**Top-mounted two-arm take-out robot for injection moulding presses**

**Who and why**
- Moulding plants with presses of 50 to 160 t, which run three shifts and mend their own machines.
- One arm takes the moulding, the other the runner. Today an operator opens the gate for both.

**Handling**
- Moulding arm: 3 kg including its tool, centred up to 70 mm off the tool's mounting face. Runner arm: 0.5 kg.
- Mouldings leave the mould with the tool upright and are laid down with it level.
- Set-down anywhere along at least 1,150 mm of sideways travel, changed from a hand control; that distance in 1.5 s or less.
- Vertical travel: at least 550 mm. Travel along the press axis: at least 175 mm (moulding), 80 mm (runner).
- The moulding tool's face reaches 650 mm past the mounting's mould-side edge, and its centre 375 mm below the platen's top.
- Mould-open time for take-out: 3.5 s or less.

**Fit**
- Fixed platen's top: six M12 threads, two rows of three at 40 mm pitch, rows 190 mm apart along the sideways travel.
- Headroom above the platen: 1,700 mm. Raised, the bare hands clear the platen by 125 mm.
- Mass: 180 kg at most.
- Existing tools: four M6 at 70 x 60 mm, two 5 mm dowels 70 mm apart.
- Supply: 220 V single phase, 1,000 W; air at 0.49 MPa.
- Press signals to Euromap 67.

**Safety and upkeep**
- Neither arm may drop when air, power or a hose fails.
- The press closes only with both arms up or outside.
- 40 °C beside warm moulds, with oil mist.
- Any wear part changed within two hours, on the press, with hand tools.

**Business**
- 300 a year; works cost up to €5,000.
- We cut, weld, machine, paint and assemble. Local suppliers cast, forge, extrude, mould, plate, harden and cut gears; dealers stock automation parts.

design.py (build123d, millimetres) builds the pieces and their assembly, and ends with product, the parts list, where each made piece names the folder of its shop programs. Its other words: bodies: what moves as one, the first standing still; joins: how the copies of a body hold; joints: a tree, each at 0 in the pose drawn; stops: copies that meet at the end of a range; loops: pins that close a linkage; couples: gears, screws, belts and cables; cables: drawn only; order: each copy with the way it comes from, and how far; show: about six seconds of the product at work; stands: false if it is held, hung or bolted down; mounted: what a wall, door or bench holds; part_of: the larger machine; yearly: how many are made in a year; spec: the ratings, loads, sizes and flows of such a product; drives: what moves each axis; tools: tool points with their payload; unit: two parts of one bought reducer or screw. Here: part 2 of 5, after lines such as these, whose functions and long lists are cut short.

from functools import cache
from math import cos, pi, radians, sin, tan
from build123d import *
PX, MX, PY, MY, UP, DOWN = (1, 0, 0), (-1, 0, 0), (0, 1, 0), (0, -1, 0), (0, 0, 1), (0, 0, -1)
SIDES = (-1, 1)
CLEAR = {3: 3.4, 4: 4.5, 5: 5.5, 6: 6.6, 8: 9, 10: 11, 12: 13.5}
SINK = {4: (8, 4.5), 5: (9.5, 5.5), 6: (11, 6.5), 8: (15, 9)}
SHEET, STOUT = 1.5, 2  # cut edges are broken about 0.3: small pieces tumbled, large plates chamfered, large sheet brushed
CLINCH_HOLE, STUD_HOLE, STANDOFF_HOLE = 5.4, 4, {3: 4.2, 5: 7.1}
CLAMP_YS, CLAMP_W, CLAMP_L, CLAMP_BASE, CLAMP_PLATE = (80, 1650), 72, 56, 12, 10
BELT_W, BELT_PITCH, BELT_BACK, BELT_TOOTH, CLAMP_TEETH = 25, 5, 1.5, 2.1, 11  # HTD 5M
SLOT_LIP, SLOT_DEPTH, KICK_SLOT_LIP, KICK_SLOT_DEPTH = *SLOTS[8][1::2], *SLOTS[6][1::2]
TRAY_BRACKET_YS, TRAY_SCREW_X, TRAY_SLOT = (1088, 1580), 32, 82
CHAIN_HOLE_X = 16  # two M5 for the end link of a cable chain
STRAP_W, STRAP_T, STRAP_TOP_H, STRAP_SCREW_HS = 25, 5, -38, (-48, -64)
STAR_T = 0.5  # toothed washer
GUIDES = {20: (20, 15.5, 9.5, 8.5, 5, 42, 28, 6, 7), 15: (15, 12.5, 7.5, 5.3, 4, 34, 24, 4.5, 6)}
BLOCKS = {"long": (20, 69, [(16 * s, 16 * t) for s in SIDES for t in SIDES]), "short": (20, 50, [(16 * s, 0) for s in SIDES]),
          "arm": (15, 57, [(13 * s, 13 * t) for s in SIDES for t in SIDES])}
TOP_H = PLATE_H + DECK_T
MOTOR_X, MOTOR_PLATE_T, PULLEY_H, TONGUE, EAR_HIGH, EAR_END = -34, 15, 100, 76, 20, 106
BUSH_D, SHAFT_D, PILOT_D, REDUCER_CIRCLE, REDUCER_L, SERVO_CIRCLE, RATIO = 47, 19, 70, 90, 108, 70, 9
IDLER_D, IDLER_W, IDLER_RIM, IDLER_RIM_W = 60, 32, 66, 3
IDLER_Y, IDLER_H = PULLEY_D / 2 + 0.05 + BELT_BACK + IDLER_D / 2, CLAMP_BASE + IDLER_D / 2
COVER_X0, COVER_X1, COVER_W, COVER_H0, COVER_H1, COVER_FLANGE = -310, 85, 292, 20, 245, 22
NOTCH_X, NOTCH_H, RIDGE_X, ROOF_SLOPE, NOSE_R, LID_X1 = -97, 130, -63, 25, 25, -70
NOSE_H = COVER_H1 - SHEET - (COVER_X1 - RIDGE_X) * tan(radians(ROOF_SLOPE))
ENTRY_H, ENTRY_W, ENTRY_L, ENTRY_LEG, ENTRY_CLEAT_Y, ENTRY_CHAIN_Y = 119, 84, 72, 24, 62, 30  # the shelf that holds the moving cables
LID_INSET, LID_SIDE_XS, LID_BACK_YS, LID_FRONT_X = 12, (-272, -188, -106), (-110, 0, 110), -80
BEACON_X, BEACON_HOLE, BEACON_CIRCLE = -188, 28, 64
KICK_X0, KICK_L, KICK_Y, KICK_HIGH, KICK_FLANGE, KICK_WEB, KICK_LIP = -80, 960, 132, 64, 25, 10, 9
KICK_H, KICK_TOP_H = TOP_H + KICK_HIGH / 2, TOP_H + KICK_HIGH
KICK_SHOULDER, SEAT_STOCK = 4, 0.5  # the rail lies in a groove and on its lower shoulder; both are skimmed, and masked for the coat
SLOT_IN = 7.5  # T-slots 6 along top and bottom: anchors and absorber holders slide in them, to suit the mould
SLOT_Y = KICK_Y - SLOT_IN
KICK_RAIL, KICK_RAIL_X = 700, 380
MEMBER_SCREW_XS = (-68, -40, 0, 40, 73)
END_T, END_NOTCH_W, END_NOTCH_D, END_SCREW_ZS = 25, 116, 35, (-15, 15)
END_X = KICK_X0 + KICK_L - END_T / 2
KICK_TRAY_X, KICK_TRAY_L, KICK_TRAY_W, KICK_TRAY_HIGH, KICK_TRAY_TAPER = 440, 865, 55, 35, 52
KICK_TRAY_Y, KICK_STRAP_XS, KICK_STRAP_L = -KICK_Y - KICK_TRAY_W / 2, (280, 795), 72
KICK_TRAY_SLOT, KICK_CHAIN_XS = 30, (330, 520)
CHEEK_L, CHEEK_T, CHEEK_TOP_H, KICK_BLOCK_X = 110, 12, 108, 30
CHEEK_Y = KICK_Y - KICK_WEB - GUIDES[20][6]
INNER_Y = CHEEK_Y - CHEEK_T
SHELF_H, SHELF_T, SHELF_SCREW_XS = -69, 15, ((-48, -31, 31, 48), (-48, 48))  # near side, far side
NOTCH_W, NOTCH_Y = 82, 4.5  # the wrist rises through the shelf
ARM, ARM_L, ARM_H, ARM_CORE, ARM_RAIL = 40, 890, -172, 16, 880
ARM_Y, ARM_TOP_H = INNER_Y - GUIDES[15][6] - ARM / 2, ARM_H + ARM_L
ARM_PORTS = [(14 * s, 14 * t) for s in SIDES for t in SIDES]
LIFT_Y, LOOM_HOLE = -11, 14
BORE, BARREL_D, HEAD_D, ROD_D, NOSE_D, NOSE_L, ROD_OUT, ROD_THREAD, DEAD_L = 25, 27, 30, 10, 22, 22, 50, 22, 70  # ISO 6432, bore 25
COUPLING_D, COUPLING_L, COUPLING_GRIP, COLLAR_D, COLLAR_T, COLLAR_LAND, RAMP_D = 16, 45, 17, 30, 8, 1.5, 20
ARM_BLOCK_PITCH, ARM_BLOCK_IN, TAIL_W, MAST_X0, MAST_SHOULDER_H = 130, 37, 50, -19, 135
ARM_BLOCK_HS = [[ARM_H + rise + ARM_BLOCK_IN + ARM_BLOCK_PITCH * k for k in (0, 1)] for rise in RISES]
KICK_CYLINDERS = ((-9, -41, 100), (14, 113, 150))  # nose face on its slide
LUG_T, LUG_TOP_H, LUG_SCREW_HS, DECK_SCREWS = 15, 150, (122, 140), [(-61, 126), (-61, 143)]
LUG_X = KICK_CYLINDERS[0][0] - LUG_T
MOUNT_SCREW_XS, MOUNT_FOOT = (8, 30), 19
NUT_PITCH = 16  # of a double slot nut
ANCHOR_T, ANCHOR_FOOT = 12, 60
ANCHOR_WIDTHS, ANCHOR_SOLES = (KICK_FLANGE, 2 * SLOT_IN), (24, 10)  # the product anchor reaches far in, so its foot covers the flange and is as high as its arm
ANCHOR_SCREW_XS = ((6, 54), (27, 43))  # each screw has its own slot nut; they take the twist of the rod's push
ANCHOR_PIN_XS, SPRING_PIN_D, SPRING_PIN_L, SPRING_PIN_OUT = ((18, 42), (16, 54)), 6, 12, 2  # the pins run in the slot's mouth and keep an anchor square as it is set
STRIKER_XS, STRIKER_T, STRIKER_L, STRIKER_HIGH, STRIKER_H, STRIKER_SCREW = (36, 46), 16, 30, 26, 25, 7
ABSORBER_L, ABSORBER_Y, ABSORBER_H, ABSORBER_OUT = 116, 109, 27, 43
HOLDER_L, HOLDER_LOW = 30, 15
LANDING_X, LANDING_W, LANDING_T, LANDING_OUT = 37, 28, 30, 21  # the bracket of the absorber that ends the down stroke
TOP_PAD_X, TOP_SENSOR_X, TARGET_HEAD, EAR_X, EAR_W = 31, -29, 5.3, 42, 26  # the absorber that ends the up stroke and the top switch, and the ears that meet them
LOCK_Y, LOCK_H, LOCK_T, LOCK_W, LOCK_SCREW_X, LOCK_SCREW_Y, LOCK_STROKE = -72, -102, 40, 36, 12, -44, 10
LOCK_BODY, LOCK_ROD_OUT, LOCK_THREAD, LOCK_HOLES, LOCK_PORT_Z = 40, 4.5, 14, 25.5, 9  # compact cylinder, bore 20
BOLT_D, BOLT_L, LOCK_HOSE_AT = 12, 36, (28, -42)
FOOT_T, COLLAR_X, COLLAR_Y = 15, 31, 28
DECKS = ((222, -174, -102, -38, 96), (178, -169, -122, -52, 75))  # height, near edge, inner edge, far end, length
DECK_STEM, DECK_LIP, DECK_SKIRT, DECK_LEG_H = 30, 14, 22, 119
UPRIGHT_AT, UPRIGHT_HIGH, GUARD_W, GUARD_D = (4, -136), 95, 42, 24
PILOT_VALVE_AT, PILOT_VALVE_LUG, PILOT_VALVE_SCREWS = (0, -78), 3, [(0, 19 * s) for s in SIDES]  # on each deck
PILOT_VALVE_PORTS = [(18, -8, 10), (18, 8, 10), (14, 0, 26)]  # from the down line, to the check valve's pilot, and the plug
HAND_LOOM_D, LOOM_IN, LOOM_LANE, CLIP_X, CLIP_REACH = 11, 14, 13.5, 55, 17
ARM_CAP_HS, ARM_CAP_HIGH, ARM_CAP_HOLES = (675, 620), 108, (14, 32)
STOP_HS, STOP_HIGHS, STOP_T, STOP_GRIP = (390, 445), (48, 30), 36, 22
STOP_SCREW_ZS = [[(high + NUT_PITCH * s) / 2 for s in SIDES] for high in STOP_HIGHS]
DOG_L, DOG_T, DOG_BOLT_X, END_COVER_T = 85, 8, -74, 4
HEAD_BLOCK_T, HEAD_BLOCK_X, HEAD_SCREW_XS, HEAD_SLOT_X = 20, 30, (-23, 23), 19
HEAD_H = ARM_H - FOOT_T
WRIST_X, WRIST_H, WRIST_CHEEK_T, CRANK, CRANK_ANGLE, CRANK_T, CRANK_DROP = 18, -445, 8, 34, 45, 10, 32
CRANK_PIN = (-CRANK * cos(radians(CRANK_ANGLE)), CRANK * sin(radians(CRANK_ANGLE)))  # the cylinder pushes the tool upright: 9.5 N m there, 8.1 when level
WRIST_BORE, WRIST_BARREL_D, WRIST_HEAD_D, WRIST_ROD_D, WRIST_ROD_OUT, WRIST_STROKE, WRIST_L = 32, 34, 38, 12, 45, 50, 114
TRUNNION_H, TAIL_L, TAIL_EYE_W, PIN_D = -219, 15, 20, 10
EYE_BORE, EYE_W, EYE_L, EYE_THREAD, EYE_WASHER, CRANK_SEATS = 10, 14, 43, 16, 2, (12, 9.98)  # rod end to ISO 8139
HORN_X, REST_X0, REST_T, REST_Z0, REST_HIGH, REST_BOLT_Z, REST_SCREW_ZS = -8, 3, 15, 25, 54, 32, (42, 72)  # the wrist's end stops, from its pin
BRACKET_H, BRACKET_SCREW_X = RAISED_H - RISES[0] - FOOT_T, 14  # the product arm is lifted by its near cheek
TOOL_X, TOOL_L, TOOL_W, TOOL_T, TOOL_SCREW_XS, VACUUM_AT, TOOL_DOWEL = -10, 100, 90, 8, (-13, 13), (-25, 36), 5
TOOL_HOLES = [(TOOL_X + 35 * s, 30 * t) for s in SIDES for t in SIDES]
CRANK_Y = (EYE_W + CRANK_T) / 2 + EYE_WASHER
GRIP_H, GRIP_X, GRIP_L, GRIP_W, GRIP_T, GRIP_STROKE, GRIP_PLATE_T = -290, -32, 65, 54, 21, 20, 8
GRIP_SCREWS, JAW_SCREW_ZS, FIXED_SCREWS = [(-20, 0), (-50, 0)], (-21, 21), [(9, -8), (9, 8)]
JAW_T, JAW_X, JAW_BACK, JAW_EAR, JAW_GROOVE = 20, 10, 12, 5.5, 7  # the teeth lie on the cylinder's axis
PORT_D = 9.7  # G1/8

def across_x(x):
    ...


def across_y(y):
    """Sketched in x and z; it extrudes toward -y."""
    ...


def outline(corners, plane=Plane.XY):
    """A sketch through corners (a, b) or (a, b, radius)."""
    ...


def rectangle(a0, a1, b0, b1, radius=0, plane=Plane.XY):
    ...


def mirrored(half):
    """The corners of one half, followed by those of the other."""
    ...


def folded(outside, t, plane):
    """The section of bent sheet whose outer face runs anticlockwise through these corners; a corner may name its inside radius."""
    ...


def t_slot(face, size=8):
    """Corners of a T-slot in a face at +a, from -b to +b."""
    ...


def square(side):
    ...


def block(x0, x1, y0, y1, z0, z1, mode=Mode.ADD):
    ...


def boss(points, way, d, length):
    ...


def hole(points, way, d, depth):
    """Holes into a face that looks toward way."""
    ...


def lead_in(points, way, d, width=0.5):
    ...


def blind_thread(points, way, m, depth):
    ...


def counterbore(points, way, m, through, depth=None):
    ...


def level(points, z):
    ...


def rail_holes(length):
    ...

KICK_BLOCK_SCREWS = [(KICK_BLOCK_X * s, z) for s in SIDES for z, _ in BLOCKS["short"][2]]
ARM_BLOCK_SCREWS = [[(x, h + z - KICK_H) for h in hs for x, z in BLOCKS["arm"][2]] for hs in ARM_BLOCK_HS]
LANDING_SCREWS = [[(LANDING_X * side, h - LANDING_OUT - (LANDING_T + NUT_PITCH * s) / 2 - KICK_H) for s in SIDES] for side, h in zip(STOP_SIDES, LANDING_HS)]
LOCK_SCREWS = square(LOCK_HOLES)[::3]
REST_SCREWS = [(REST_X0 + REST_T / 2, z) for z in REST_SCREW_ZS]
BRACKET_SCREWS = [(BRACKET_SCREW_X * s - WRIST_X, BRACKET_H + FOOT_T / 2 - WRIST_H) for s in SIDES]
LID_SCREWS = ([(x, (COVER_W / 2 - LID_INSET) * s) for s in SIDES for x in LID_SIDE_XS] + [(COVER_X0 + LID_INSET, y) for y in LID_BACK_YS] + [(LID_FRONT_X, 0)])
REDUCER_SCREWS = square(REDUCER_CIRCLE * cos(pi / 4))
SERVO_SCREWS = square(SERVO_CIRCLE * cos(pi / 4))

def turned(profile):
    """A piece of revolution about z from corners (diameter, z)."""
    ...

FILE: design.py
def make_entry_shelf():
    with BuildPart() as part:
        extrude(folded([(ENTRY_L, 0), (0, 0), (0, -ENTRY_LEG)], STOUT, across_x(-ENTRY_W / 2)), ENTRY_W)
        hole([(x * s, y, 0) for x, y in ((TRAY_SCREW_X, ENTRY_CLEAT_Y), (CHAIN_HOLE_X, ENTRY_CHAIN_Y)) for s in SIDES], UP, CLEAR[5], STOUT)
    return part.part


def make_cover_back():
    high, half = COVER_H1 - SHEET - COVER_H0, COVER_W / 2 - SHEET
    with BuildPart() as part:
        extrude(folded([(COVER_FLANGE, high), (0, high), (0, 0)], SHEET, across_y(half)), 2 * half)
        hole([(LID_INSET, y, high) for y in LID_BACK_YS], UP, CLINCH_HOLE, SHEET)
    return part.part


def make_cover_roof():
    top, half, nose = COVER_H1 - SHEET, COVER_W / 2 - SHEET, COVER_X1 - RIDGE_X
    with BuildPart() as part:
        extrude(folded([(nose, NOTCH_H - top), (nose, NOSE_H - top, NOSE_R - SHEET), (0, 0), (LID_FRONT_X - RIDGE_X - 11, 0)], SHEET, across_y(half)), 2 * half)
        hole([(LID_FRONT_X - RIDGE_X, 0, 0)], UP, CLINCH_HOLE, SHEET)
    return part.part


def make_cover_lid():
    with BuildPart() as part:
        with BuildSketch():
            add(rectangle(COVER_X0 - BEACON_X, LID_X1 - BEACON_X, -COVER_W / 2, COVER_W / 2, 2))
            Circle(BEACON_HOLE / 2, mode=Mode.SUBTRACT)
            with PolarLocations(BEACON_CIRCLE / 2, 3, 90):
                Circle(CLEAR[4] / 2, mode=Mode.SUBTRACT)
        extrude(amount=SHEET)
        hole([(x - BEACON_X, y, SHEET) for x, y in LID_SCREWS], UP, CLEAR[4], SHEET)
    return part.part


# Kick frame

def member_section(s, stock=0):
    """Corners (y, z) of a kick member whose outer face lies at y = 0 and looks toward s; it is extruded with stock on the rail's seat and shoulder."""
    top, thick, seat, edge = KICK_HIGH / 2, KICK_WEB + KICK_SHOULDER, KICK_WEB + stock, GUIDES[20][0] / 2
    half = [(0, top), *[(SLOT_IN + b, a) for a, b in t_slot(top, 6)], (KICK_FLANGE, top), (KICK_FLANGE, top - KICK_LIP), (thick, top - KICK_LIP)]
    groove = [(thick, edge + 0.5), (seat, edge + 0.5), (seat, stock - edge), (thick, stock - edge)]
    return [(-y * s, z) for y, z in half + groove + [(y, -z) for y, z in half[::-1]]]


def kick_member(s):
    out, straps = (0, s, 0), [x + 6 * t for x in KICK_STRAP_XS for t in SIDES if s < 0]
    with BuildPart() as part:
        extrude(outline(member_section(s), across_x(KICK_X0)), KICK_L)
        hole([(KICK_RAIL_X + x, 0, 0) for x in rail_holes(KICK_RAIL)], out, 5, KICK_WEB)
        hole([(END_X, 0, z) for z in END_SCREW_ZS], out, CLEAR[6], KICK_WEB + KICK_SHOULDER)
        blind_thread([(x, -SLOT_IN * s, KICK_SLOT_DEPTH - KICK_HIGH / 2) for x in (*MEMBER_SCREW_XS, *straps)], DOWN, 5, 11)
    return part.part


def make_near_member():
    return kick_member(-1)


def make_far_member():
    return kick_member(1)


def make_kick_end_plate():
    top, end, step, notch = KICK_HIGH / 2, KICK_Y - KICK_WEB - KICK_SHOULDER, KICK_Y - KICK_FLANGE - 6, END_NOTCH_W / 2
    tenon = top - KICK_LIP - 0.2
    half = [(step, -top, 2), (step, -tenon, 5.5), (end, -tenon), (end, tenon), (step, tenon, 5.5), (step, top, 2), (notch, top, 5), (notch, top - END_NOTCH_D, 10)]
    with BuildPart() as part:
        extrude(outline(mirrored(half), across_x(-END_T / 2)), END_T)
        for s, way in zip(SIDES, (MY, PY)):
            blind_thread([(0, end * s, z) for z in END_SCREW_ZS], way, 6, 13)
    return part.part


def make_kick_tray():
    half, end, toe = KICK_TRAY_W / 2, KICK_TRAY_L / 2, 7
    with BuildPart() as part:
        extrude(folded([(-half, KICK_TRAY_HIGH), (-half, 0), (half, 0), (half, KICK_TRAY_HIGH)], SHEET, across_x(-end)), KICK_TRAY_L)
        for s in SIDES:
            extrude(outline([(end * s, toe), (end * s, KICK_TRAY_HIGH), ((end - KICK_TRAY_TAPER) * s, KICK_TRAY_HIGH)], across_y(half)), KICK_TRAY_W, mode=Mode.SUBTRACT)
        with BuildSketch(), Locations(*[(x - KICK_TRAY_X, 0) for x in KICK_STRAP_XS]):
            SlotOverall(KICK_TRAY_SLOT, CLEAR[5], rotation=90)
        extrude(amount=SHEET, mode=Mode.SUBTRACT)
        hole([(x - KICK_TRAY_X + CHAIN_HOLE_X * t, LOOM_LANE * s, SHEET) for x, s in zip(KICK_CHAIN_XS, SIDES) for t in SIDES], UP, CLEAR[5], SHEET)
    return part.part


def make_kick_strap():
    with BuildPart() as part:
        extrude(rectangle(-STRAP_W / 2, STRAP_W / 2, 8 - KICK_STRAP_L, 8, 3), STRAP_T)
        hole([(6 * s, 0, STRAP_T) for s in SIDES], UP, CLEAR[5], STRAP_T)
        hole([(0, KICK_TRAY_Y + SLOT_Y, STRAP_T)], UP, 5, STRAP_T)
    return part.part


def make_absorber_holder():
    high, screw = TOP_H - ABSORBER_H, SLOT_Y - ABSORBER_Y
    with BuildPart() as part:
        extrude(rectangle(-13, screw + SLOT_IN, -HOLDER_LOW, high, 2, across_x(-HOLDER_L / 2)), HOLDER_L)
        hole([(HOLDER_L / 2, 0, 0)], PX, 20, HOLDER_L)
        hole([(NUT_PITCH / 2 * s, screw, high) for s in SIDES], UP, CLEAR[5], high + HOLDER_LOW)
    return part.part


def rod_anchor(arm, corners):
    """Holds a kick cylinder's rod; y and z count from the outer top edge of its member."""
    s, (_, y, h), sole = SIDES[arm], KICK_CYLINDERS[arm], ANCHOR_SOLES[arm]
    with BuildPart() as part:
        extrude(outline(corners, across_x(0)), ANCHOR_T)
        block(0, ANCHOR_FOOT, 0, -ANCHOR_WIDTHS[arm] * s, 0, sole)
        hole([(0, y - KICK_Y * s, h - KICK_TOP_H)], MX, 10.5, ANCHOR_T)
        hole([(x, -SLOT_IN * s, sole) for x in ANCHOR_SCREW_XS[arm]], UP, CLEAR[5], sole)
        hole([(x, -SLOT_IN * s, sole) for x in ANCHOR_PIN_XS[arm]], UP, SPRING_PIN_D, sole)
    return part.part


def make_product_anchor():
    y, z = KICK_CYLINDERS[0][1] + KICK_Y, KICK_CYLINDERS[0][2] - KICK_TOP_H
    return rod_anchor(0, [(0, 0), (y - 14, 0, 6.5), (y - 14, z - 14, 6), (y + 13, z - 14, 6), (y + 13, ANCHOR_SOLES[0], 10), (0, ANCHOR_SOLES[0])])


def make_runner_anchor():
    y, z = KICK_CYLINDERS[1][1] - KICK_Y, KICK_CYLINDERS[1][2] - KICK_TOP_H
    return rod_anchor(1, [(0, 0), (0, z + 20, 6), (y - 23, z + 20, 6), (y - 51, 10, 6), (y - 51, -35, 4), (y - 35, -35, 4), (y - 35, 0, 6.5)])


# Slides; cheeks count from the kick rail's middle

def cheek_holes(way, shelf_xs, striker_xs):
    """What all cheeks share, drilled from the inner face."""
    counterbore([(x, 0, z) for x, z in KICK_BLOCK_SCREWS], way, 5, CHEEK_T)
    hole([(x, 0, SHELF_H + SHELF_T / 2 - KICK_H) for x in shelf_xs], way, CLEAR[6], CHEEK_T)
    for x in striker_xs:
        hole([(x, 0, STRIKER_H + STRIKER_SCREW * s - KICK_H) for s in SIDES], way, 5, CHEEK_T)


def make_near_cheek():
    half, top, low, ear = CHEEK_L / 2, CHEEK_TOP_H - KICK_H, SHELF_H - KICK_H, LUG_TOP_H - KICK_H
    with BuildPart() as part:
        extrude(outline([(-half, low, 3), (half, low, 3), (half, top, 3), (LUG_X + LUG_T, top, 6.5), (LUG_X + LUG_T, ear, 2), (LUG_X, ear, 2), (LUG_X, top, 6.5), (-half, top, 3)], across_y(0)), CHEEK_T)
        extrude(rectangle(-36, 22, low + 28, -42, 8, across_y(0)), CHEEK_T, mode=Mode.SUBTRACT)
        cheek_holes(PY, SHELF_SCREW_XS[0], STRIKER_XS[:1])
        hole([(LUG_X + LUG_T / 2, 0, h - KICK_H) for h in LUG_SCREW_HS], PY, CLEAR[6], CHEEK_T)
    return part.part


def guide_holes(arm):
    """For an arm's guide blocks and its landing bracket, from a far cheek's outer face."""
    counterbore([(x, CHEEK_T, z) for x, z in ARM_BLOCK_SCREWS[arm]], PY, 4, CHEEK_T)
    counterbore([(x, CHEEK_T, z) for x, z in LANDING_SCREWS[arm]], PY, 6, CHEEK_T)


def make_far_cheek():
    """Of the runner slide."""
    half, top, low, tail = CHEEK_L / 2, CHEEK_TOP_H - KICK_H, SHELF_H - KICK_H, ARM_BLOCK_HS[1][0] - 24 - KICK_H
    with BuildPart() as part:
        extrude(outline(mirrored([(TAIL_W / 2, tail, 4), (TAIL_W / 2, low - 20, 10), (half, low, 4), (half, top, 3)]), across_y(CHEEK_T)), CHEEK_T)
        cheek_holes(MY, SHELF_SCREW_XS[1], STRIKER_XS[1:])
        guide_holes(1)
        blind_thread([(KICK_CYLINDERS[1][0] + x, CHEEK_T / 2, top) for x in MOUNT_SCREW_XS], UP, 5, 12)
    return part.part


def make_mast_cheek():
    """The far cheek of the product slide: it stands up behind the arm, so that the wrist can rise to the kick frame."""
    half, low, top = CHEEK_L / 2, SHELF_H - KICK_H, ARM_BLOCK_HS[0][1] + 20 - KICK_H
    corners = [(-half, low, 3), (half, low, 3), (half, top, 6), (MAST_X0, top, 3), (MAST_X0, MAST_SHOULDER_H - KICK_H, 10), (-half, CHEEK_TOP_H - KICK_H, 6)]
    with BuildPart() as part:
        extrude(outline(corners, across_y(CHEEK_T)), CHEEK_T)
        cheek_holes(MY, SHELF_SCREW_XS[1], ())
        guide_holes(0)
    return part.part


def make_landing_bracket():
    half, back = LANDING_W / 2, INNER_Y - ARM_Y
    with BuildPart() as part:
        extrude(outline(mirrored([(half, -half, 8), (half, back)])), LANDING_T)
        hole([(0, 0, LANDING_T)], UP, 20, LANDING_T)
        blind_thread([(0, back, (LANDING_T + NUT_PITCH * s) / 2) for s in SIDES], PY, 6, 17)
    return part.part


def make_slide_shelf():
    half, gap = CHEEK_L / 2, NOTCH_W / 2
    with BuildPart() as part:
        extrude(outline(mirrored([(half, -INNER_Y), (half, INNER_Y), (gap, INNER_Y), (gap, NOTCH_Y, 6.5)])), SHELF_T)
        hole([(0, LIFT_Y, SHELF_T)], UP, NOSE_D + 0.5, SHELF_T)
        lead_in([(0, LIFT_Y, SHELF_T)], UP, NOSE_D + 0.5)
        hole([(TOP_PAD_X, LIFT_Y, SHELF_T)], UP, 20, SHELF_T)
        hole([(TOP_SENSOR_X, LIFT_Y, SHELF_T)], UP, 12, SHELF_T)
        hole([(*LOCK_HOSE_AT, SHELF_T)], UP, CLEAR[10], SHELF_T)
        hole([(LOCK_SCREW_X * s, LOCK_SCREW_Y, SHELF_T) for s in SIDES], UP, CLEAR[5], SHELF_T)
        for s, way, xs in zip(SIDES, (MY, PY), SHELF_SCREW_XS):
            blind_thread([(x, INNER_Y * s, SHELF_T / 2) for x in xs], way, 6, 15)
    return part.part


def make_striker():
    with BuildPart() as part:
        extrude(rectangle(-STRIKER_T / 2, STRIKER_T / 2, -STRIKER_HIGH / 2, STRIKER_HIGH / 2, 1), STRIKER_L)
        counterbore([(0, STRIKER_SCREW * s, STRIKER_L) for s in SIDES], UP, 5, STRIKER_L)
    return part.part


def deck_lug(corners, nose=None):
    """Stands in from the near cheek; y counts from that cheek and z from the kick rail."""
    with BuildPart() as part:
        extrude(outline([(c[0] + INNER_Y, c[1] - KICK_H, *c[2:]) for c in corners], across_x(0)), LUG_T)
        hole([(0, y + INNER_Y, h - KICK_H) for y, h in DECK_SCREWS], MX, 5, LUG_T)
        blind_thread([(LUG_T / 2, 0, h - KICK_H) for h in LUG_SCREW_HS], MY, 6, 15)
        if nose:
            mouth = [(LUG_T, nose[0] + INNER_Y, nose[1] - KICK_H)]
            hole(mouth, PX, NOSE_D + 0.5, LUG_T)
            lead_in(mouth, PX, NOSE_D + 0.5)
    return part.part


def make_product_lug():
    _, y, h = KICK_CYLINDERS[0]
    return deck_lug([(-INNER_Y, h - 18), (y + 17, h - 18, 10), (y + 17, h + 16, 10), (y - 8, LUG_TOP_H, 5), (-INNER_Y, LUG_TOP_H)], (y, h))


def make_runner_lug():
    end = DECKS[1][3]
    return deck_lug([(-INNER_Y, CHEEK_TOP_H - 8), (end, CHEEK_TOP_H + 6, 5), (end, LUG_TOP_H, 5), (-INNER_Y, LUG_TOP_H)])


def make_cylinder_mount():
    """Leans out over the far member, so that the runner's kick cylinder passes behind the mast cheek."""
    _, y, h = KICK_CYLINDERS[1]
    inner, outer, sole = INNER_Y - y, CHEEK_Y - y, CHEEK_TOP_H - h
    with BuildPart() as part:
        extrude(outline([(inner, sole), (outer, sole), (-10, -17, 8), (17, -17, 10), (17, 17, 10), (-14, 17, 10), (inner, -20, 10)], across_x(-LUG_T)), LUG_T)
        block(0, MOUNT_SCREW_XS[1] + 7, inner, outer, sole, sole + MOUNT_FOOT)
        hole([(0, 0, 0)], PX, NOSE_D + 0.5, LUG_T)
        lead_in([(0, 0, 0)], PX, NOSE_D + 0.5)
        hole([(x, inner + CHEEK_T / 2, sole + MOUNT_FOOT) for x in MOUNT_SCREW_XS], UP, CLEAR[5], MOUNT_FOOT)
    return part.part


def make_lock_bracket():
    """Guides the lock bolt, so that the arm's weight stays off the cylinder's rod."""
    top = SHELF_H - LOCK_H
    with BuildPart() as part:
        extrude(outline(mirrored([(LOCK_W / 2, -LOCK_W / 2, 3), (LOCK_W / 2, top)]), across_y(LOCK_T)), LOCK_T)
        hole([(0, 0, 0)], MY, BOLT_D, LOCK_T)
        lead_in([(0, 0, 0)], MY, BOLT_D)
        blind_thread([(x, 0, z) for x, z in LOCK_SCREWS], MY, 5, 14)
        blind_thread([(LOCK_SCREW_X * s, LOCK_SCREW_Y - LOCK_Y, top) for s in SIDES], UP, 5, 12)
    return part.part


BOLT_OUTSIDE = [(BOLT_D - 2, BOLT_L), (BOLT_D - 0.08, BOLT_L - 1), (BOLT_D - 0.08, 0)]


def make_lock_bolt():
    blank = turned([(0, BOLT_L), *BOLT_OUTSIDE, (0, 0)])
    with BuildPart() as part:
        add(blank)
        blind_thread([(0, 0, 0)], DOWN, 8, LOCK_THREAD + 2)
    return part.part


def chain_deck(arm):
    """The deck that a slide's looms start from; its top lies at z = 0 and the inner face of its leg at x = 0."""
    high, near, inner, far, end = DECKS[arm]
    end, stem, leg, fold = end - LUG_X, DECK_STEM - LUG_X, DECK_LEG_H - high, 2 * STOUT
    top = [(STOUT, near + fold + 3), (STOUT + 3, near + fold + 3), (STOUT + 3, near + fold), (end, near + fold), (end, inner, 10), (stem, inner, 6), (stem, far, 10), (STOUT, far)]
    face = [(near + fold + 3, -fold), (near + fold + 3, -DECK_SKIRT, 3), (near + 35, -DECK_SKIRT, 10), (-INNER_Y - 8, leg, 6), (far, leg, 3), (far, -fold)]
    with BuildPart() as part:
        extrude(outline(top, Plane.XY.offset(-STOUT)), STOUT)
        extrude(folded([(near + fold + 1, 0), (near, 0), (near, -DECK_LIP)], STOUT, across_x(STOUT + 3)), end - STOUT - 3)
        extrude(folded([(STOUT + 1, 0), (-STOUT, 0), (-STOUT, -fold - 1)], STOUT, across_y(far)), far - near - fold - 3)
        extrude(outline(face, across_x(-STOUT)), STOUT)
        if arm == 0:
            extrude(outline([(far - 28, -30, 4), (far - 75, -30, 4), (far - 28, -72, 4)], across_x(-STOUT)), STOUT, mode=Mode.SUBTRACT)
        hole([(0, y, h - high) for y, h in DECK_SCREWS], PX, CLEAR[5], STOUT)
        hole([(CLIP_X - LUG_X, near + LOOM_IN + CLIP_REACH, 0)], UP, CLINCH_HOLE, STOUT)
        hole([(PILOT_VALVE_AT[0] + x - LUG_X, PILOT_VALVE_AT[1] + y, 0) for x, y in PILOT_VALVE_SCREWS], UP, CLINCH_HOLE, STOUT)
        hole([(end - 8, near + LOOM_IN + y, 0) for y in (0, CHAIN_HOLE_X)], UP, CLEAR[5], STOUT)
    return part.part


def make_product_deck():
    return chain_deck(0)


def make_runner_deck():
    return chain_deck(1)


def loom_channel(high, holes=()):
    """An upright channel whose web's back lies at y = 0; it opens toward +y."""
    half = GUARD_W / 2
    with BuildPart() as part:
        extrude(folded([(-half, GUARD_D), (-half, 0), (half, 0), (half, GUARD_D)], STOUT, Plane.XY), high)
        extrude(outline([(GUARD_D, high - 30), (GUARD_D, high), (11, high)], across_x(-half)), GUARD_W, mode=Mode.SUBTRACT)
        if holes:
            hole([(0, 0, z) for z in holes], MY, CLEAR[5], STOUT)
    return part.part


def make_deck_upright():
    return loom_channel(UPRIGHT_HIGH)


def make_arm_cap():
    return loom_channel(ARM_CAP_HIGH, ARM_CAP_HOLES)


# Arms

SLOTTED = [(ARM / 2 - 1, -ARM / 2), (ARM / 2, 1 - ARM / 2), *t_slot(ARM / 2)]
ARM_SECTION = [(b, -a) for a, b in SLOTTED] + SLOTTED + [(-b, a) for a, b in SLOTTED[:2]] + [(-a, -b) for a, b in SLOTTED]
ARM_VOID = mirrored([(ARM_CORE / 2 - 3, -ARM_CORE / 2), (ARM_CORE / 2, 3 - ARM_CORE / 2), (ARM_CORE / 2, ARM_CORE / 2 - 3), (ARM_CORE / 2 - 3, ARM_CORE / 2)])


def make_arm_profile():
    with BuildPart() as part:
        extrude(outline(ARM_SECTION), ARM_L)
        extrude(outline(ARM_VOID), ARM_L, mode=Mode.SUBTRACT)
        hole([(0, ARM / 2, ARM_L / 2 + z) for z in rail_holes(ARM_RAIL)], PY, 4, (ARM - ARM_CORE) / 2)
        blind_thread(level(ARM_PORTS, 0), DOWN, 5, 17)
        blind_thread(level(ARM_PORTS[::3], ARM_L), UP, 5, 14)
    return part.part


def lifted_plate(back):
    """What a lift rod pulls on, from the arm's middle: one ear meets the top absorber, the other carries the top switch's target."""
    rod = LIFT_Y - ARM_Y
    extrude(outline(mirrored([(EAR_X, rod - EAR_W / 2, 8), *back])), FOOT_T)
    counterbore([(0, rod, 0)], DOWN, 8, FOOT_T)
    hole([(TOP_SENSOR_X, rod, FOOT_T)], UP, 8, FOOT_T)


def arm_holes():
    hole(level(ARM_PORTS, FOOT_T), UP, CLEAR[5], FOOT_T)
    hole([(0, 0, FOOT_T)], UP, LOOM_HOLE, FOOT_T)


def make_arm_foot():
    """Of the runner arm."""
    half = ARM / 2
    with BuildPart() as part:
        lifted_plate([(EAR_X, LIFT_Y - ARM_Y + EAR_W / 2, 8), (half, -half - 5, 10), (half, half, 2)])
        arm_holes()
    return part.part


def make_arm_collar():
    """Of the product arm."""
    with BuildPart() as part:
        extrude(rectangle(-COLLAR_X, COLLAR_X, -COLLAR_Y, COLLAR_Y, 4), FOOT_T)
        arm_holes()
    return part.part


def make_rod_bracket():
    face = -ARM / 2 - WRIST_CHEEK_T
    with BuildPart() as part:
        lifted_plate([(EAR_X, face, 2)])
        blind_thread([(BRACKET_SCREW_X * s, face, FOOT_T / 2) for s in SIDES], PY, 6, 14)
    return part.part


COUPLING_OUTSIDE = [(COUPLING_D - 1, 0), (COUPLING_D, 0.5), (COUPLING_D, COUPLING_L - COLLAR_T), (COLLAR_D, COUPLING_L - COLLAR_T),
                    (COLLAR_D, COUPLING_L - COLLAR_T + COLLAR_LAND), (RAMP_D, COUPLING_L)]
COUPLING_THREADS = (16, 20)


def make_rod_coupling():
    """The fall lock's bolt catches under the collar; the cone pushes that bolt back as the arm comes up."""
    blank = turned([(0, 0), *COUPLING_OUTSIDE, (0, COUPLING_L)])
    with BuildPart() as part:
        add(blank)
        blind_thread([(0, 0, 0)], DOWN, 8, COUPLING_THREADS[0])
        hole([(0, 0, COUPLING_L)], UP, ROD_D, COUPLING_THREADS[1])
        hole([(0, 0, COUPLING_L)], UP, 8.8, COUPLING_THREADS[1] + 2.5)
    return part.part


def arm_top(corners, t, bolt=False):
    with BuildPart() as part:
        extrude(outline(corners), t)
        hole(level(ARM_PORTS[::3], t), UP, CLEAR[5], t)
        hole([(0, 0, t)], UP, LOOM_HOLE, t)
        if bolt:
            hole([(DOG_BOLT_X, 0, t)], UP, 8, t)
    return part.part


def make_arm_end_cover():
    half = ARM / 2
    return arm_top([(-half, -half, 2), (half + 6, -half, 2), (half + 6, half, 2), (-half, half, 2)], END_COVER_T)


def make_arm_dog():
    half = [(ARM / 2, -ARM / 2, 2), (-ARM / 2 - 6, -ARM / 2, 4), (-ARM / 2 - 20, -10, 8), (-DOG_L, -10, 6)]
    return arm_top(half + [(x, -y, r) for x, y, r in half[::-1]], DOG_T, True)


def make_product_stop():
    high = STOP_HIGHS[0]
    with BuildPart() as part:
        extrude(outline([(0, 0), (STOP_T, 0, 3), (STOP_T, high - 5, 3), (STOP_T - 6, high, 3), (0, high)], across_y(18)), 36)
        counterbore([(STOP_T, 0, z) for z in STOP_SCREW_ZS[0]], PX, 6, STOP_T, STOP_T - STOP_GRIP)
    return part.part


def make_runner_stop():
    half, front = ARM / 2, LIFT_Y - ARM_Y - 24
    hook = [(-half, half - 2), (-half - STOP_GRIP, half - 2, 3), (-half - STOP_GRIP, 6 - half, 8), (-half - 13, -half - 6, 8), (-half - 13, front - 11, 8),
            (8, front - 11, 4), (8, front, 4), (-half - 3, front, 6.5), (-half - 3, -half - 6, 8), (-half, -half + 2)]
    with BuildPart() as part:
        extrude(outline(hook), STOP_HIGHS[1])
        hole([(-half, 0, z) for z in STOP_SCREW_ZS[1]], PX, CLEAR[6], STOP_GRIP)
    return part.part


# Wrist and gripper

def make_connecting_block():
    half = ARM / 2
    with BuildPart() as part:
        extrude(rectangle(-HEAD_BLOCK_X, HEAD_BLOCK_X, -half, half, 1), HEAD_BLOCK_T)
        with BuildSketch(), Locations((HEAD_SLOT_X / 2, 0)):  # the hoses step aside in it
            SlotCenterToCenter(HEAD_SLOT_X, LOOM_HOLE)
        extrude(amount=HEAD_BLOCK_T, mode=Mode.SUBTRACT)
        counterbore(level(ARM_PORTS, 0), DOWN, 5, HEAD_BLOCK_T)
        for s, way in zip(SIDES, (MY, PY)):
            blind_thread([(x, half * s, HEAD_BLOCK_T / 2) for x in HEAD_SCREW_XS], way, 5, 9.5)
    return part.part


def make_wrist_cheek():
    """From the wrist pin."""
    top, left, right, knee, t = HEAD_H - WRIST_H, -HEAD_BLOCK_X - WRIST_X, HEAD_BLOCK_X - WRIST_X, CRANK_DROP - 6, WRIST_CHEEK_T
    with BuildPart() as part:
        extrude(outline([(left, top), (left, -knee, 14), (knee, -knee, 24), (knee, 76, 30), (right, 116, 30), (right, top)], across_y(t / 2)), t)
        hole([(0, t / 2, 0), (CRANK_PIN[0], t / 2, TRUNNION_H - WRIST_H)], PY, PIN_D, t)
        hole([(x - WRIST_X, t / 2, top - HEAD_BLOCK_T / 2) for x in HEAD_SCREW_XS] + [(x, t / 2, z) for x, z in REST_SCREWS], PY, CLEAR[5], t)
        hole([(x, t / 2, z) for x, z in BRACKET_SCREWS], PY, CLEAR[6], t)
    return part.part


def make_wrist_stop_block():
    """Ties the cheeks, and holds the two bolts on which the level and the upright position are set."""
    half = ARM / 2
    with BuildPart() as part:
        extrude(rectangle(-half, half, REST_Z0, REST_Z0 + REST_HIGH, 1, across_x(REST_X0)), REST_T)
        hole([(REST_X0, y, REST_BOLT_Z) for y in (0, CRANK_Y)], MX, 6, REST_T)
        for s, way in zip(SIDES, (MY, PY)):
            blind_thread([(x, half * s, z) for x, z in REST_SCREWS], way, 5, 10)
    return part.part


def make_wrist_crank():
    """The face of its horn meets a stop bolt when the tool is level."""
    left, top = round(CRANK_PIN[0]) - 13, round(CRANK_PIN[1]) + 14
    corners = [(-22, -CRANK_DROP), (22, -CRANK_DROP), (22, -12, 8), (9, 13, 10), (HORN_X, 13, 6.5), (HORN_X, top, 1), (left, top, 13), (left, 14, 13), (-22, -10, 10)]
    with BuildPart() as part:
        extrude(outline(corners, across_y(CRANK_T / 2)), CRANK_T)
        for (x, z), d in zip(((0, 0), CRANK_PIN), CRANK_SEATS):
            hole([(x, CRANK_T / 2, z)], PY, d, CRANK_T)
            for s, way in zip(SIDES, (MY, PY)):
                lead_in([(x, CRANK_T / 2 * s, z)], way, d, 0.3)
        blind_thread([(x, 0, -CRANK_DROP) for x in TOOL_SCREW_XS], DOWN, 5, 10)
    return part.part


PIN_GRIP, PIN_SHANK, PIN_HEAD, CLIP_GROOVE = ARM + 2 * WRIST_CHEEK_T + 1, PIN_D - 0.04, 14, (8, 1.1)  # end play for the tolerance and paint of the cheeks
PIN_OUTSIDE = [(PIN_SHANK - 1, PIN_GRIP + 3), (PIN_SHANK, PIN_GRIP + 2.5), (PIN_SHANK, 0), (PIN_HEAD, 0), (PIN_HEAD, -3)]


def make_wrist_pin():
    groove = [(PIN_SHANK, PIN_GRIP + CLIP_GROOVE[1]), (CLIP_GROOVE[0], PIN_GRIP + CLIP_GROOVE[1]), (CLIP_GROOVE[0], PIN_GRIP), (PIN_SHANK, PIN_GRIP)]  # DIN 6799
    return turned([(0, PIN_OUTSIDE[0][1]), *PIN_OUTSIDE[:2], *groove, *PIN_OUTSIDE[2:], (0, -3)])


def make_tool_plate():
    screws = [(x, CRANK_Y * s, 0) for x in TOOL_SCREW_XS for s in SIDES]
    with BuildPart() as part:
        extrude(rectangle(TOOL_X - TOOL_L / 2, TOOL_X + TOOL_L / 2, -TOOL_W / 2, TOOL_W / 2, 4), TOOL_T)
        hole(screws, DOWN, CLEAR[5], TOOL_T)
        lead_in(screws, DOWN, CLEAR[5], 2.85)
        hole(level(TOOL_HOLES, 0), DOWN, 6, TOOL_T)
        hole([(TOOL_X, 35 * s, 0) for s in SIDES], DOWN, TOOL_DOWEL, TOOL_T)  # dowels of the tool
        hole([(*VACUUM_AT, 0)], DOWN, PORT_D, TOOL_T)  # G1/8
    return part.part


def make_gripper_plate():
    """From the gripper cylinder's axis; it bridges the gap, so that a long sprue passes through."""
    top, half, back, t = HEAD_H - GRIP_H, GRIP_W / 2 + 2, GRIP_X - GRIP_L, GRIP_PLATE_T
    gap = [(-JAW_X - 2, -half, 3), (-JAW_X - 2, 16, 6), (JAW_X, 16, 6), (JAW_X, -12), (JAW_X + 4, -18)]
    with BuildPart() as part:
        extrude(outline([(back, -half, 5), *gap, (HEAD_BLOCK_X, -18, 5), (HEAD_BLOCK_X, top), (-HEAD_BLOCK_X, top), (-HEAD_BLOCK_X, half + 12, 10), (back, half, 5)], across_y(t)), t)
        hole([(x, t, top - HEAD_BLOCK_T / 2) for x in HEAD_SCREW_XS] + [(JAW_X + x, t, z) for x, z in FIXED_SCREWS], PY, CLEAR[5], t)
        hole([(GRIP_X + x, t, z) for x, z in GRIP_SCREWS], PY, 4, t)
    return part.part

def jaw(corners, side, holes, way, d, depth):
    """A gripper jaw whose toothed face lies at x = 0 and looks toward that side; its grooves run along the sprue."""
    with BuildPart() as part:
        extrude(outline(corners, across_y(JAW_T / 2)), JAW_T)
        with BuildSketch(across_y(JAW_T / 2)), Locations((2 * side, 0)), GridLocations(0, JAW_GROOVE, 1, 3):
            Circle(JAW_GROOVE / 2)
        extrude(amount=JAW_T, mode=Mode.SUBTRACT)
        hole(holes, way, d, depth)
    return part.part


def make_fixed_jaw():
    return jaw([(0, -12), (4, -18), (17, -18, 2), (17, 16, 2), (0, 16)], -1, [(x, JAW_T / 2, z) for x, z in FIXED_SCREWS], PY, 5, JAW_T)


def make_moving_jaw():
    half = [(0, 12), (JAW_EAR - JAW_BACK, 15, 3.5), (JAW_EAR - JAW_BACK, GRIP_W / 2 - 1), (-JAW_BACK, GRIP_W / 2 - 1)]
    return jaw(half + [(c[0], -c[1], *c[2:]) for c in half[::-1]], 1, [(-JAW_BACK, 0, z) for z in JAW_SCREW_ZS], MX, CLEAR[4], JAW_EAR)


# Bought parts

@cache
def standard(name):
    """A standard fastener, by its standard and size."""
    family, size = name.split()
    d, length = ([float(v) for v in size.lstrip("M").split("x")] + [0])[:2]
    head, key = {3: (5.5, 2.5), 4: (7, 3), 5: (8.5, 4), 6: (10, 5), 8: (13, 6), 10: (16, 8), 12: (18, 10)}[d]
    with BuildPart() as part:
        if family in ("ISO4762", "ISO7380", "ISO10642"):
            high = {"ISO4762": d, "ISO7380": 0.55 * d, "ISO10642": 0}[family]
            rim = {"ISO4762": [(head, 0), (head, 0.9 * d), (0.9 * head, d)], "ISO7380": [(1.9 * d, 0), (1.9 * d, 0.1 * d), (1.6 * d, 0.3 * d), (d, high)], "ISO10642": [(2.24 * d, 0)]}[family]
            add(turned([(0, -length), (d, -length), (d, -0.62 * d * (not high)), *rim, (0, high)]))
            with BuildSketch(Plane.XY.offset(high)):
                RegularPolygon(key / 2 * (1 if high == d else 0.75), 6, major_radius=False)
            extrude(amount=-0.4 * d, mode=Mode.SUBTRACT)
        elif family in ("ISO4032", "ISO4035"):
            add(ring_nut(d, head, {4: 3.2, 5: 4.7}[d] if family == "ISO4032" else d / 2))
        elif family == "ISO4017":
            add(hex_bolt(d, length, head, TARGET_HEAD))
        elif family == "STUD":
            add(turned([(0, 0), (d, 0), (d, length), (0, length)]))
        elif family == "ISO7089":
            add(tube(d + 0.4, 2 * d, d / 5))
        elif family == "ISO2338":
            add(turned([(0, 0), (d - 2, 0), (d, 1), (d, length - 1), (d - 2, length), (0, length)]))
        elif family == "CLINCH":
            add(turned([(d, -0.9), (CLINCH_HOLE, -0.9), (CLINCH_HOLE, 0), (7.9, 0), (7.9, 2), (d, 2)]))
        elif family == "STANDOFF":
            add(tube(d, STANDOFF_HOLE[d], length))
        else:
            add(tube(d, 2 * d, 1))
            block(-2 * d, 0, -0.42 * d, 0.42 * d, 0, 1, Mode.SUBTRACT)
    return part.part


def tube(bore, d, length):
    return turned([(bore, 0), (d, 0), (d, length), (bore, length)])


def ring_nut(d, flats, high):
    with BuildPart() as part:
        with BuildSketch():
            RegularPolygon(flats / 2, 6, major_radius=False)
            Circle(d / 2, mode=Mode.SUBTRACT)
        extrude(amount=high)
    return part.part


def hex_bolt(d, length, flats, high):
    with BuildPart() as part:
        with BuildSketch():
            RegularPolygon(flats / 2, 6, major_radius=False)
        extrude(amount=high)
        boss([(0, 0, 0)], DOWN, d, length)
    return part.part


def toothed_washer():
    with BuildPart() as part:
        with BuildSketch():
            Circle(4)
            Circle(2.15, mode=Mode.SUBTRACT)
            with PolarLocations(4, 8):
                Rectangle(2, 1, mode=Mode.SUBTRACT)
        extrude(amount=STAR_T)
    return part.part


def rail_section(size, play=0.0):
    w, high = GUIDES[size][0] / 2 + play, GUIDES[size][1] + play
    return mirrored([(w, 0), (w, 0.25 * high + play), (w - 2, 0.4 * high), (w - 2, 0.6 * high - play), (w, 0.75 * high - 2 * play), (w, high)])


def guide_rail(size, length):
    _, high, sink, depth, m = GUIDES[size][:5]
    with BuildPart() as part:
        extrude(outline(rail_section(size), across_y(length / 2)), length)
        hole([(0, y, high) for y in rail_holes(length)], UP, CLEAR[m], high)
        hole([(0, y, high) for y in rail_holes(length)], UP, sink, depth)
    return part.part


def guide_block(kind):
    size, length, screws = BLOCKS[kind]
    m, w, top, low, depth = GUIDES[size][4:]
    with BuildPart() as part:
        block(-w / 2, w / 2, 9 - length / 2, length / 2 - 9, low, top)
        block(0.5 - w / 2, w / 2 - 0.5, -length / 2, length / 2, low, top - 1)
        extrude(outline(rail_section(size, 0.04), across_y(length / 2)), length, mode=Mode.SUBTRACT)
        hole(level(screws, top), UP, m, depth)
    return part.part


def belt_run():
    """The belt between its clamps, its back at z = 0."""
    teeth = [BELT_PITCH * (k - CLAMP_TEETH // 2) for k in range((CLAMP_YS[1] - CLAMP_YS[0]) // BELT_PITCH + CLAMP_TEETH)]
    flank = mirrored([(-1.5, -BELT_BACK), (-1.5, -BELT_BACK - 1), (-0.6, -BELT_BACK - BELT_TOOTH)])
    start, end = teeth[0] - BELT_PITCH / 2, teeth[-1] + BELT_PITCH / 2
    with BuildPart() as part:
        extrude(outline([(start, 0), (start, -BELT_BACK), *[(y + a, b) for y in teeth for a, b in flank], (end, -BELT_BACK), (end, 0)], across_x(-BELT_W / 2)), BELT_W)
    return part.part


def belt_wrap():
    """The bight of the belt that the idlers lift round the pulley; it travels with the carriage. Its teeth are left off"""
    inner, low = IDLER_Y - IDLER_D / 2 - BELT_BACK, IDLER_H - PULLEY_H
    with BuildPart() as part:
        with BuildSketch(across_x(-BELT_W / 2)):
            for r, mode in ((inner + BELT_BACK, Mode.ADD), (inner, Mode.SUBTRACT)):
                with Locations((0, low)):
                    SlotCenterToCenter(-2 * low, 2 * r, rotation=90, mode=mode)
            add(rectangle(-IDLER_Y, IDLER_Y, 3 * low, low), mode=Mode.SUBTRACT)
            with Locations(*[(IDLER_Y * s, low) for s in SIDES]):
                add(Circle(IDLER_D / 2 + BELT_BACK, mode=Mode.PRIVATE) - Circle(IDLER_D / 2, mode=Mode.PRIVATE) - rectangle(-IDLER_D, IDLER_D, 0, IDLER_D))
            add(rectangle(8 - IDLER_Y, IDLER_Y - 8, low - IDLER_D / 2 + 0.1, PULLEY_H), mode=Mode.INTERSECT)
        extrude(amount=BELT_W)
    return part.part


HUB_SCREW = (11, 5, 13 - REDUCER_L)


def reducer_housing():
    """Its output face lies at z = 0."""
    with BuildPart() as part:
        extrude(rectangle(-39, 39, -39, 39, 8), -20)
        boss([(0, 0, -20)], DOWN, 74, REDUCER_L - 50)
        extrude(rectangle(-30, 30, -30, 30, 4, Plane.XY.offset(-REDUCER_L)), 30)
        boss([(0, 0, 0)], UP, PILOT_D - 0.03, 3)
        add(turned([(0, 3), (SHAFT_D + 0.06, 3), (SHAFT_D + 0.06, -30), (56, -30), (56, -56), (28.06, -56), (28.06, 24 - REDUCER_L), (42, 24 - REDUCER_L), (42, 3.5 - REDUCER_L), (50, 3.5 - REDUCER_L), (50, -REDUCER_L), (0, -REDUCER_L)]), mode=Mode.SUBTRACT)
        hole([(HUB_SCREW[0], 30, HUB_SCREW[2])], PY, 10, 20)
        hole(level(REDUCER_SCREWS, 0), UP, 6, 16)
        hole(level(SERVO_SCREWS, -REDUCER_L), DOWN, 4, 12)
    return part.part


def reducer_output():
    return turned([(0, 50), (SHAFT_D - 1, 50), (SHAFT_D, 49.5), (SHAFT_D, -30.1), (55, -30.1), (55, -55.9), (13, -55.9), (13, -40), (0, -40)])


def reducer_input():
    """The sun pinion, with a slit hub for the motor's shaft."""
    mouth, back = 5 - REDUCER_L, 21 - REDUCER_L
    with BuildPart() as part:
        add(turned([(0, -41), (12, -41), (12, -57), (28, -57), (28, back), (36, back), (36, mouth), (14, mouth), (14, back + 10), (0, back + 10)]))
        block(0, 19, -0.75, 0.75, mouth, back + 10, Mode.SUBTRACT)
        hole([HUB_SCREW], MY, SINK[4][0], 15)
        hole([HUB_SCREW], PY, CLEAR[4], 5)
        hole([HUB_SCREW], PY, 4, 20)
    return part.part


def servo_housing():
    """Its flange face lies at z = 0; the encoder is at its tail."""
    with BuildPart() as part:
        extrude(rectangle(-30, 30, -30, 30, 4), -8)
        extrude(outline(mirrored([(20, -30), (20, -20), (30, -20), (30, 20), (20, 20), (20, 30)])), -88)
        boss([(0, 0, -88)], DOWN, 54, 24)
        boss([(0, 0, 0)], UP, 49.97, 3)
        for z in (-70, -100):
            block(-9, 9, 25, 42, z - 9, z + 9)
        add(turned([(0, 3), (14.06, 3), (14.06, -14), (31, -14), (31, -78), (14.06, -78), (14.06, -100), (0, -100)]), mode=Mode.SUBTRACT)
        hole(level(SERVO_SCREWS, 0), UP, CLEAR[4], 8)
    return part.part


def servo_rotor():
    return turned([(0, 30), (14, 30), (14, -14.1), (30, -14.1), (30, -77.9), (14, -77.9), (14, -98), (0, -98)])


def keyless_bush():
    with BuildPart() as part:
        add(tube(SHAFT_D, BUSH_D, 20))
        with Locations((0, 0, 23)), PolarLocations(16.5, 8):
            Cylinder(5, 6)
    return part.part


def cylinder_ports(stroke, tail):
    """Mouths and ways of a cylinder's two ports; an upright cylinder has its rear port in its end."""
    rear = ((0, 0, DEAD_L + stroke), UP) if tail == "port" else ((0, HEAD_D / 2, DEAD_L + stroke - 11), PY)
    return [((0, HEAD_D / 2, 11), PY), rear]


def cylinder_barrel(stroke, tail=None):
    """Its nose face lies at z = 0 and its rod points to -z."""
    end = DEAD_L + stroke
    with BuildPart() as part:
        add(turned([(ROD_D + 0.06, -NOSE_L), (NOSE_D, -NOSE_L), (NOSE_D, 0), (HEAD_D, 0), (HEAD_D, 22), (BARREL_D, 22), (BARREL_D, end - 22), (HEAD_D, end - 22), (HEAD_D, end), (0, end),
                    (0, end - 25), (BORE, end - 25), (BORE, 25), (ROD_D + 0.06, 25)]))
        for mouth, way in cylinder_ports(stroke, tail):
            hole([mouth], way, PORT_D, 7)
    return part.part


def cylinder_rod(stroke):
    """Drawn right in, on its barrel's origin."""
    rear = DEAD_L + stroke - 25
    return turned([(0, -ROD_OUT), (ROD_D, -ROD_OUT), (ROD_D, rear - 20), (BORE - 0.1, rear - 20), (BORE - 0.1, rear), (0, rear)])


WRIST_PORTS = [(0, WRIST_HEAD_D / 2, z) for z in (8, WRIST_L - 8)]


def wrist_barrel():
    """Its nose face lies at z = 0, its rod points to -z, and its tail is a pivot eye."""
    end, rod, half = WRIST_L, WRIST_ROD_D + 0.06, TAIL_EYE_W / 2
    with BuildPart() as part:
        add(turned([(rod, -13), (26, -13), (26, 0), (WRIST_HEAD_D, 0), (WRIST_HEAD_D, 16), (WRIST_BARREL_D, 16), (WRIST_BARREL_D, end - 16), (WRIST_HEAD_D, end - 16), (WRIST_HEAD_D, end), (0, end),
                    (0, end - 22), (WRIST_BORE, end - 22), (WRIST_BORE, 22), (rod, 22)]))
        block(-half, half, -11, 11, end, end + TAIL_L)
        boss([(-half, 0, end + TAIL_L)], PX, 22, TAIL_EYE_W)
        hole([(half, 0, end + TAIL_L)], PX, PIN_D, TAIL_EYE_W)
        hole(WRIST_PORTS, PY, PORT_D, 7)
    return part.part


def wrist_rod():
    """Drawn right in, on its barrel's origin."""
    rear, shoulder = WRIST_L - 22, ROD_THREAD - WRIST_ROD_OUT
    return turned([(0, -WRIST_ROD_OUT), (ROD_D, -WRIST_ROD_OUT), (ROD_D, shoulder), (WRIST_ROD_D, shoulder), (WRIST_ROD_D, rear - 20), (WRIST_BORE - 0.1, rear - 20), (WRIST_BORE - 0.1, rear), (0, rear)])


SPOUT_Z, SPOUT_L, PILOT_Z = 10, 19, 34


def flow_control():
    with BuildPart() as part:
        add(turned([(0, -6), (PORT_D, -6), (PORT_D, 0), (13, 0), (13, 17), (5, 17), (5, 21), (10, 21), (10, 25), (0, 25)]))
        boss([(0, 0, SPOUT_Z)], PX, 11, SPOUT_L)
    return part.part


def check_valve():
    """A flow control that lets air out of the cylinder only while its second spout, the pilot, is under pressure."""
    with BuildPart() as part:
        add(turned([(0, -6), (PORT_D, -6), (PORT_D, 0), (14, 0), (14, 41), (5, 41), (5, 45), (10, 45), (10, 49), (0, 49)]))
        boss([(0, 0, SPOUT_Z), (0, 0, PILOT_Z)], PX, 11, SPOUT_L)
    return part.part


def pilot_valve():
    """Feeds a check valve's pilot from the down line while its coil is live; otherwise it vents the pilot and shuts the line."""
    with BuildPart() as part:
        block(-14, 8, -14, 14, 0, 32)
        block(-5, 5, -23, 23, 0, PILOT_VALVE_LUG)
        boss([(8, y, z) for _, y, z in PILOT_VALVE_PORTS[:2]], PX, 11, 10)
        block(8, 14, -5, 5, 21, 31)
        hole(level(PILOT_VALVE_SCREWS, PILOT_VALVE_LUG), UP, CLEAR[4], PILOT_VALVE_LUG)
    return part.part


def small_elbow():
    with BuildPart() as part:
        add(turned([(0, -4), (5, -4), (5, 0), (12, 0), (12, 17), (0, 17)]))
        boss([(0, 0, SPOUT_Z)], PX, 11, SPOUT_L)
    return part.part


def reed_switch(barrel):
    with BuildPart() as part:
        block(-5, 5, barrel / 2 - 0.9, barrel / 2 + 7, -8, 16)
        hole([(0, 0, 16)], UP, barrel, 24)
    return part.part


def switch_strap(barrel):
    with BuildPart() as part:
        with BuildSketch():
            for grown, mode in ((0.6, Mode.ADD), (0, Mode.SUBTRACT)):
                ring = Circle(barrel / 2 + grown, mode=Mode.PRIVATE).edges()
                make_hull(ring + rectangle(-5 - grown, 5 + grown, 0, barrel / 2 + 7 + grown).edges(), mode=mode)
        extrude(amount=5)
    return part.part


def absorber(length):
    """Drawn with its plunger pushed in, the cap's face at z = 0"""
    return turned([(0, 0), (15, 0), (17, -1), (17, -14), (20, -14), (20, -length), (0, -length)])


def proximity_switch(length):
    return turned([(0, 0), (12, 0), (12, length), (0, length)])


LOCK_PORT, LOCK_SINK, LOCK_PISTON = (LOCK_W / 2, 0, LOCK_PORT_Z), 7, 22


def lock_barrel():
    """Its face lies at z = 0 and its rod points to -z; air on the rod's side draws it in against the spring."""
    with BuildPart() as part:
        extrude(rectangle(-LOCK_W / 2, LOCK_W / 2, -LOCK_W / 2, LOCK_W / 2, 3), LOCK_BODY)
        hole([(0, 0, 0)], DOWN, ROD_D + 0.06, LOCK_PISTON)
        hole([(0, 0, LOCK_PISTON + 8)], UP, 20, LOCK_STROKE + 8)
        counterbore(level(square(LOCK_HOLES), LOCK_BODY), UP, 5, LOCK_BODY, LOCK_SINK)
        hole([LOCK_PORT], PX, 5, 5)
    return part.part


def lock_pin():
    """The lock cylinder's rod, drawn in."""
    tip = -LOCK_ROD_OUT - LOCK_THREAD
    return turned([(0, tip), (8, tip), (8, -LOCK_ROD_OUT), (ROD_D, -LOCK_ROD_OUT), (ROD_D, LOCK_PISTON), (19.9, LOCK_PISTON), (19.9, LOCK_PISTON + 8), (0, LOCK_PISTON + 8)])


def rod_eye():
    with BuildPart() as part:
        boss([(-5.25, 0, 0)], PX, 28, 10.5)
        boss([(0.1 - EYE_W / 2, 0, 0)], PX, 15, EYE_W - 0.2)
        boss([(0, 0, 12)], UP, 15, EYE_L - 12)
        boss([(0, 0, EYE_L)], DOWN, 19, 6.5)
        hole([(EYE_W / 2, 0, 0)], PX, EYE_BORE + 0.04, EYE_W)
        hole([(0, 0, EYE_L)], UP, ROD_D, 22)
    return part.part


def flanged_bush():
    return turned([(PIN_D, -0.9), (18, -0.9), (18, 0), (CRANK_SEATS[0] + 0.03, 0), (CRANK_SEATS[0] + 0.03, CRANK_T - 1), (PIN_D, CRANK_T - 1)])


GRIP_RODS = (-14, 14)
GRIP_PORTS = [(x, 0, GRIP_W / 2) for x in (-24, -57)]
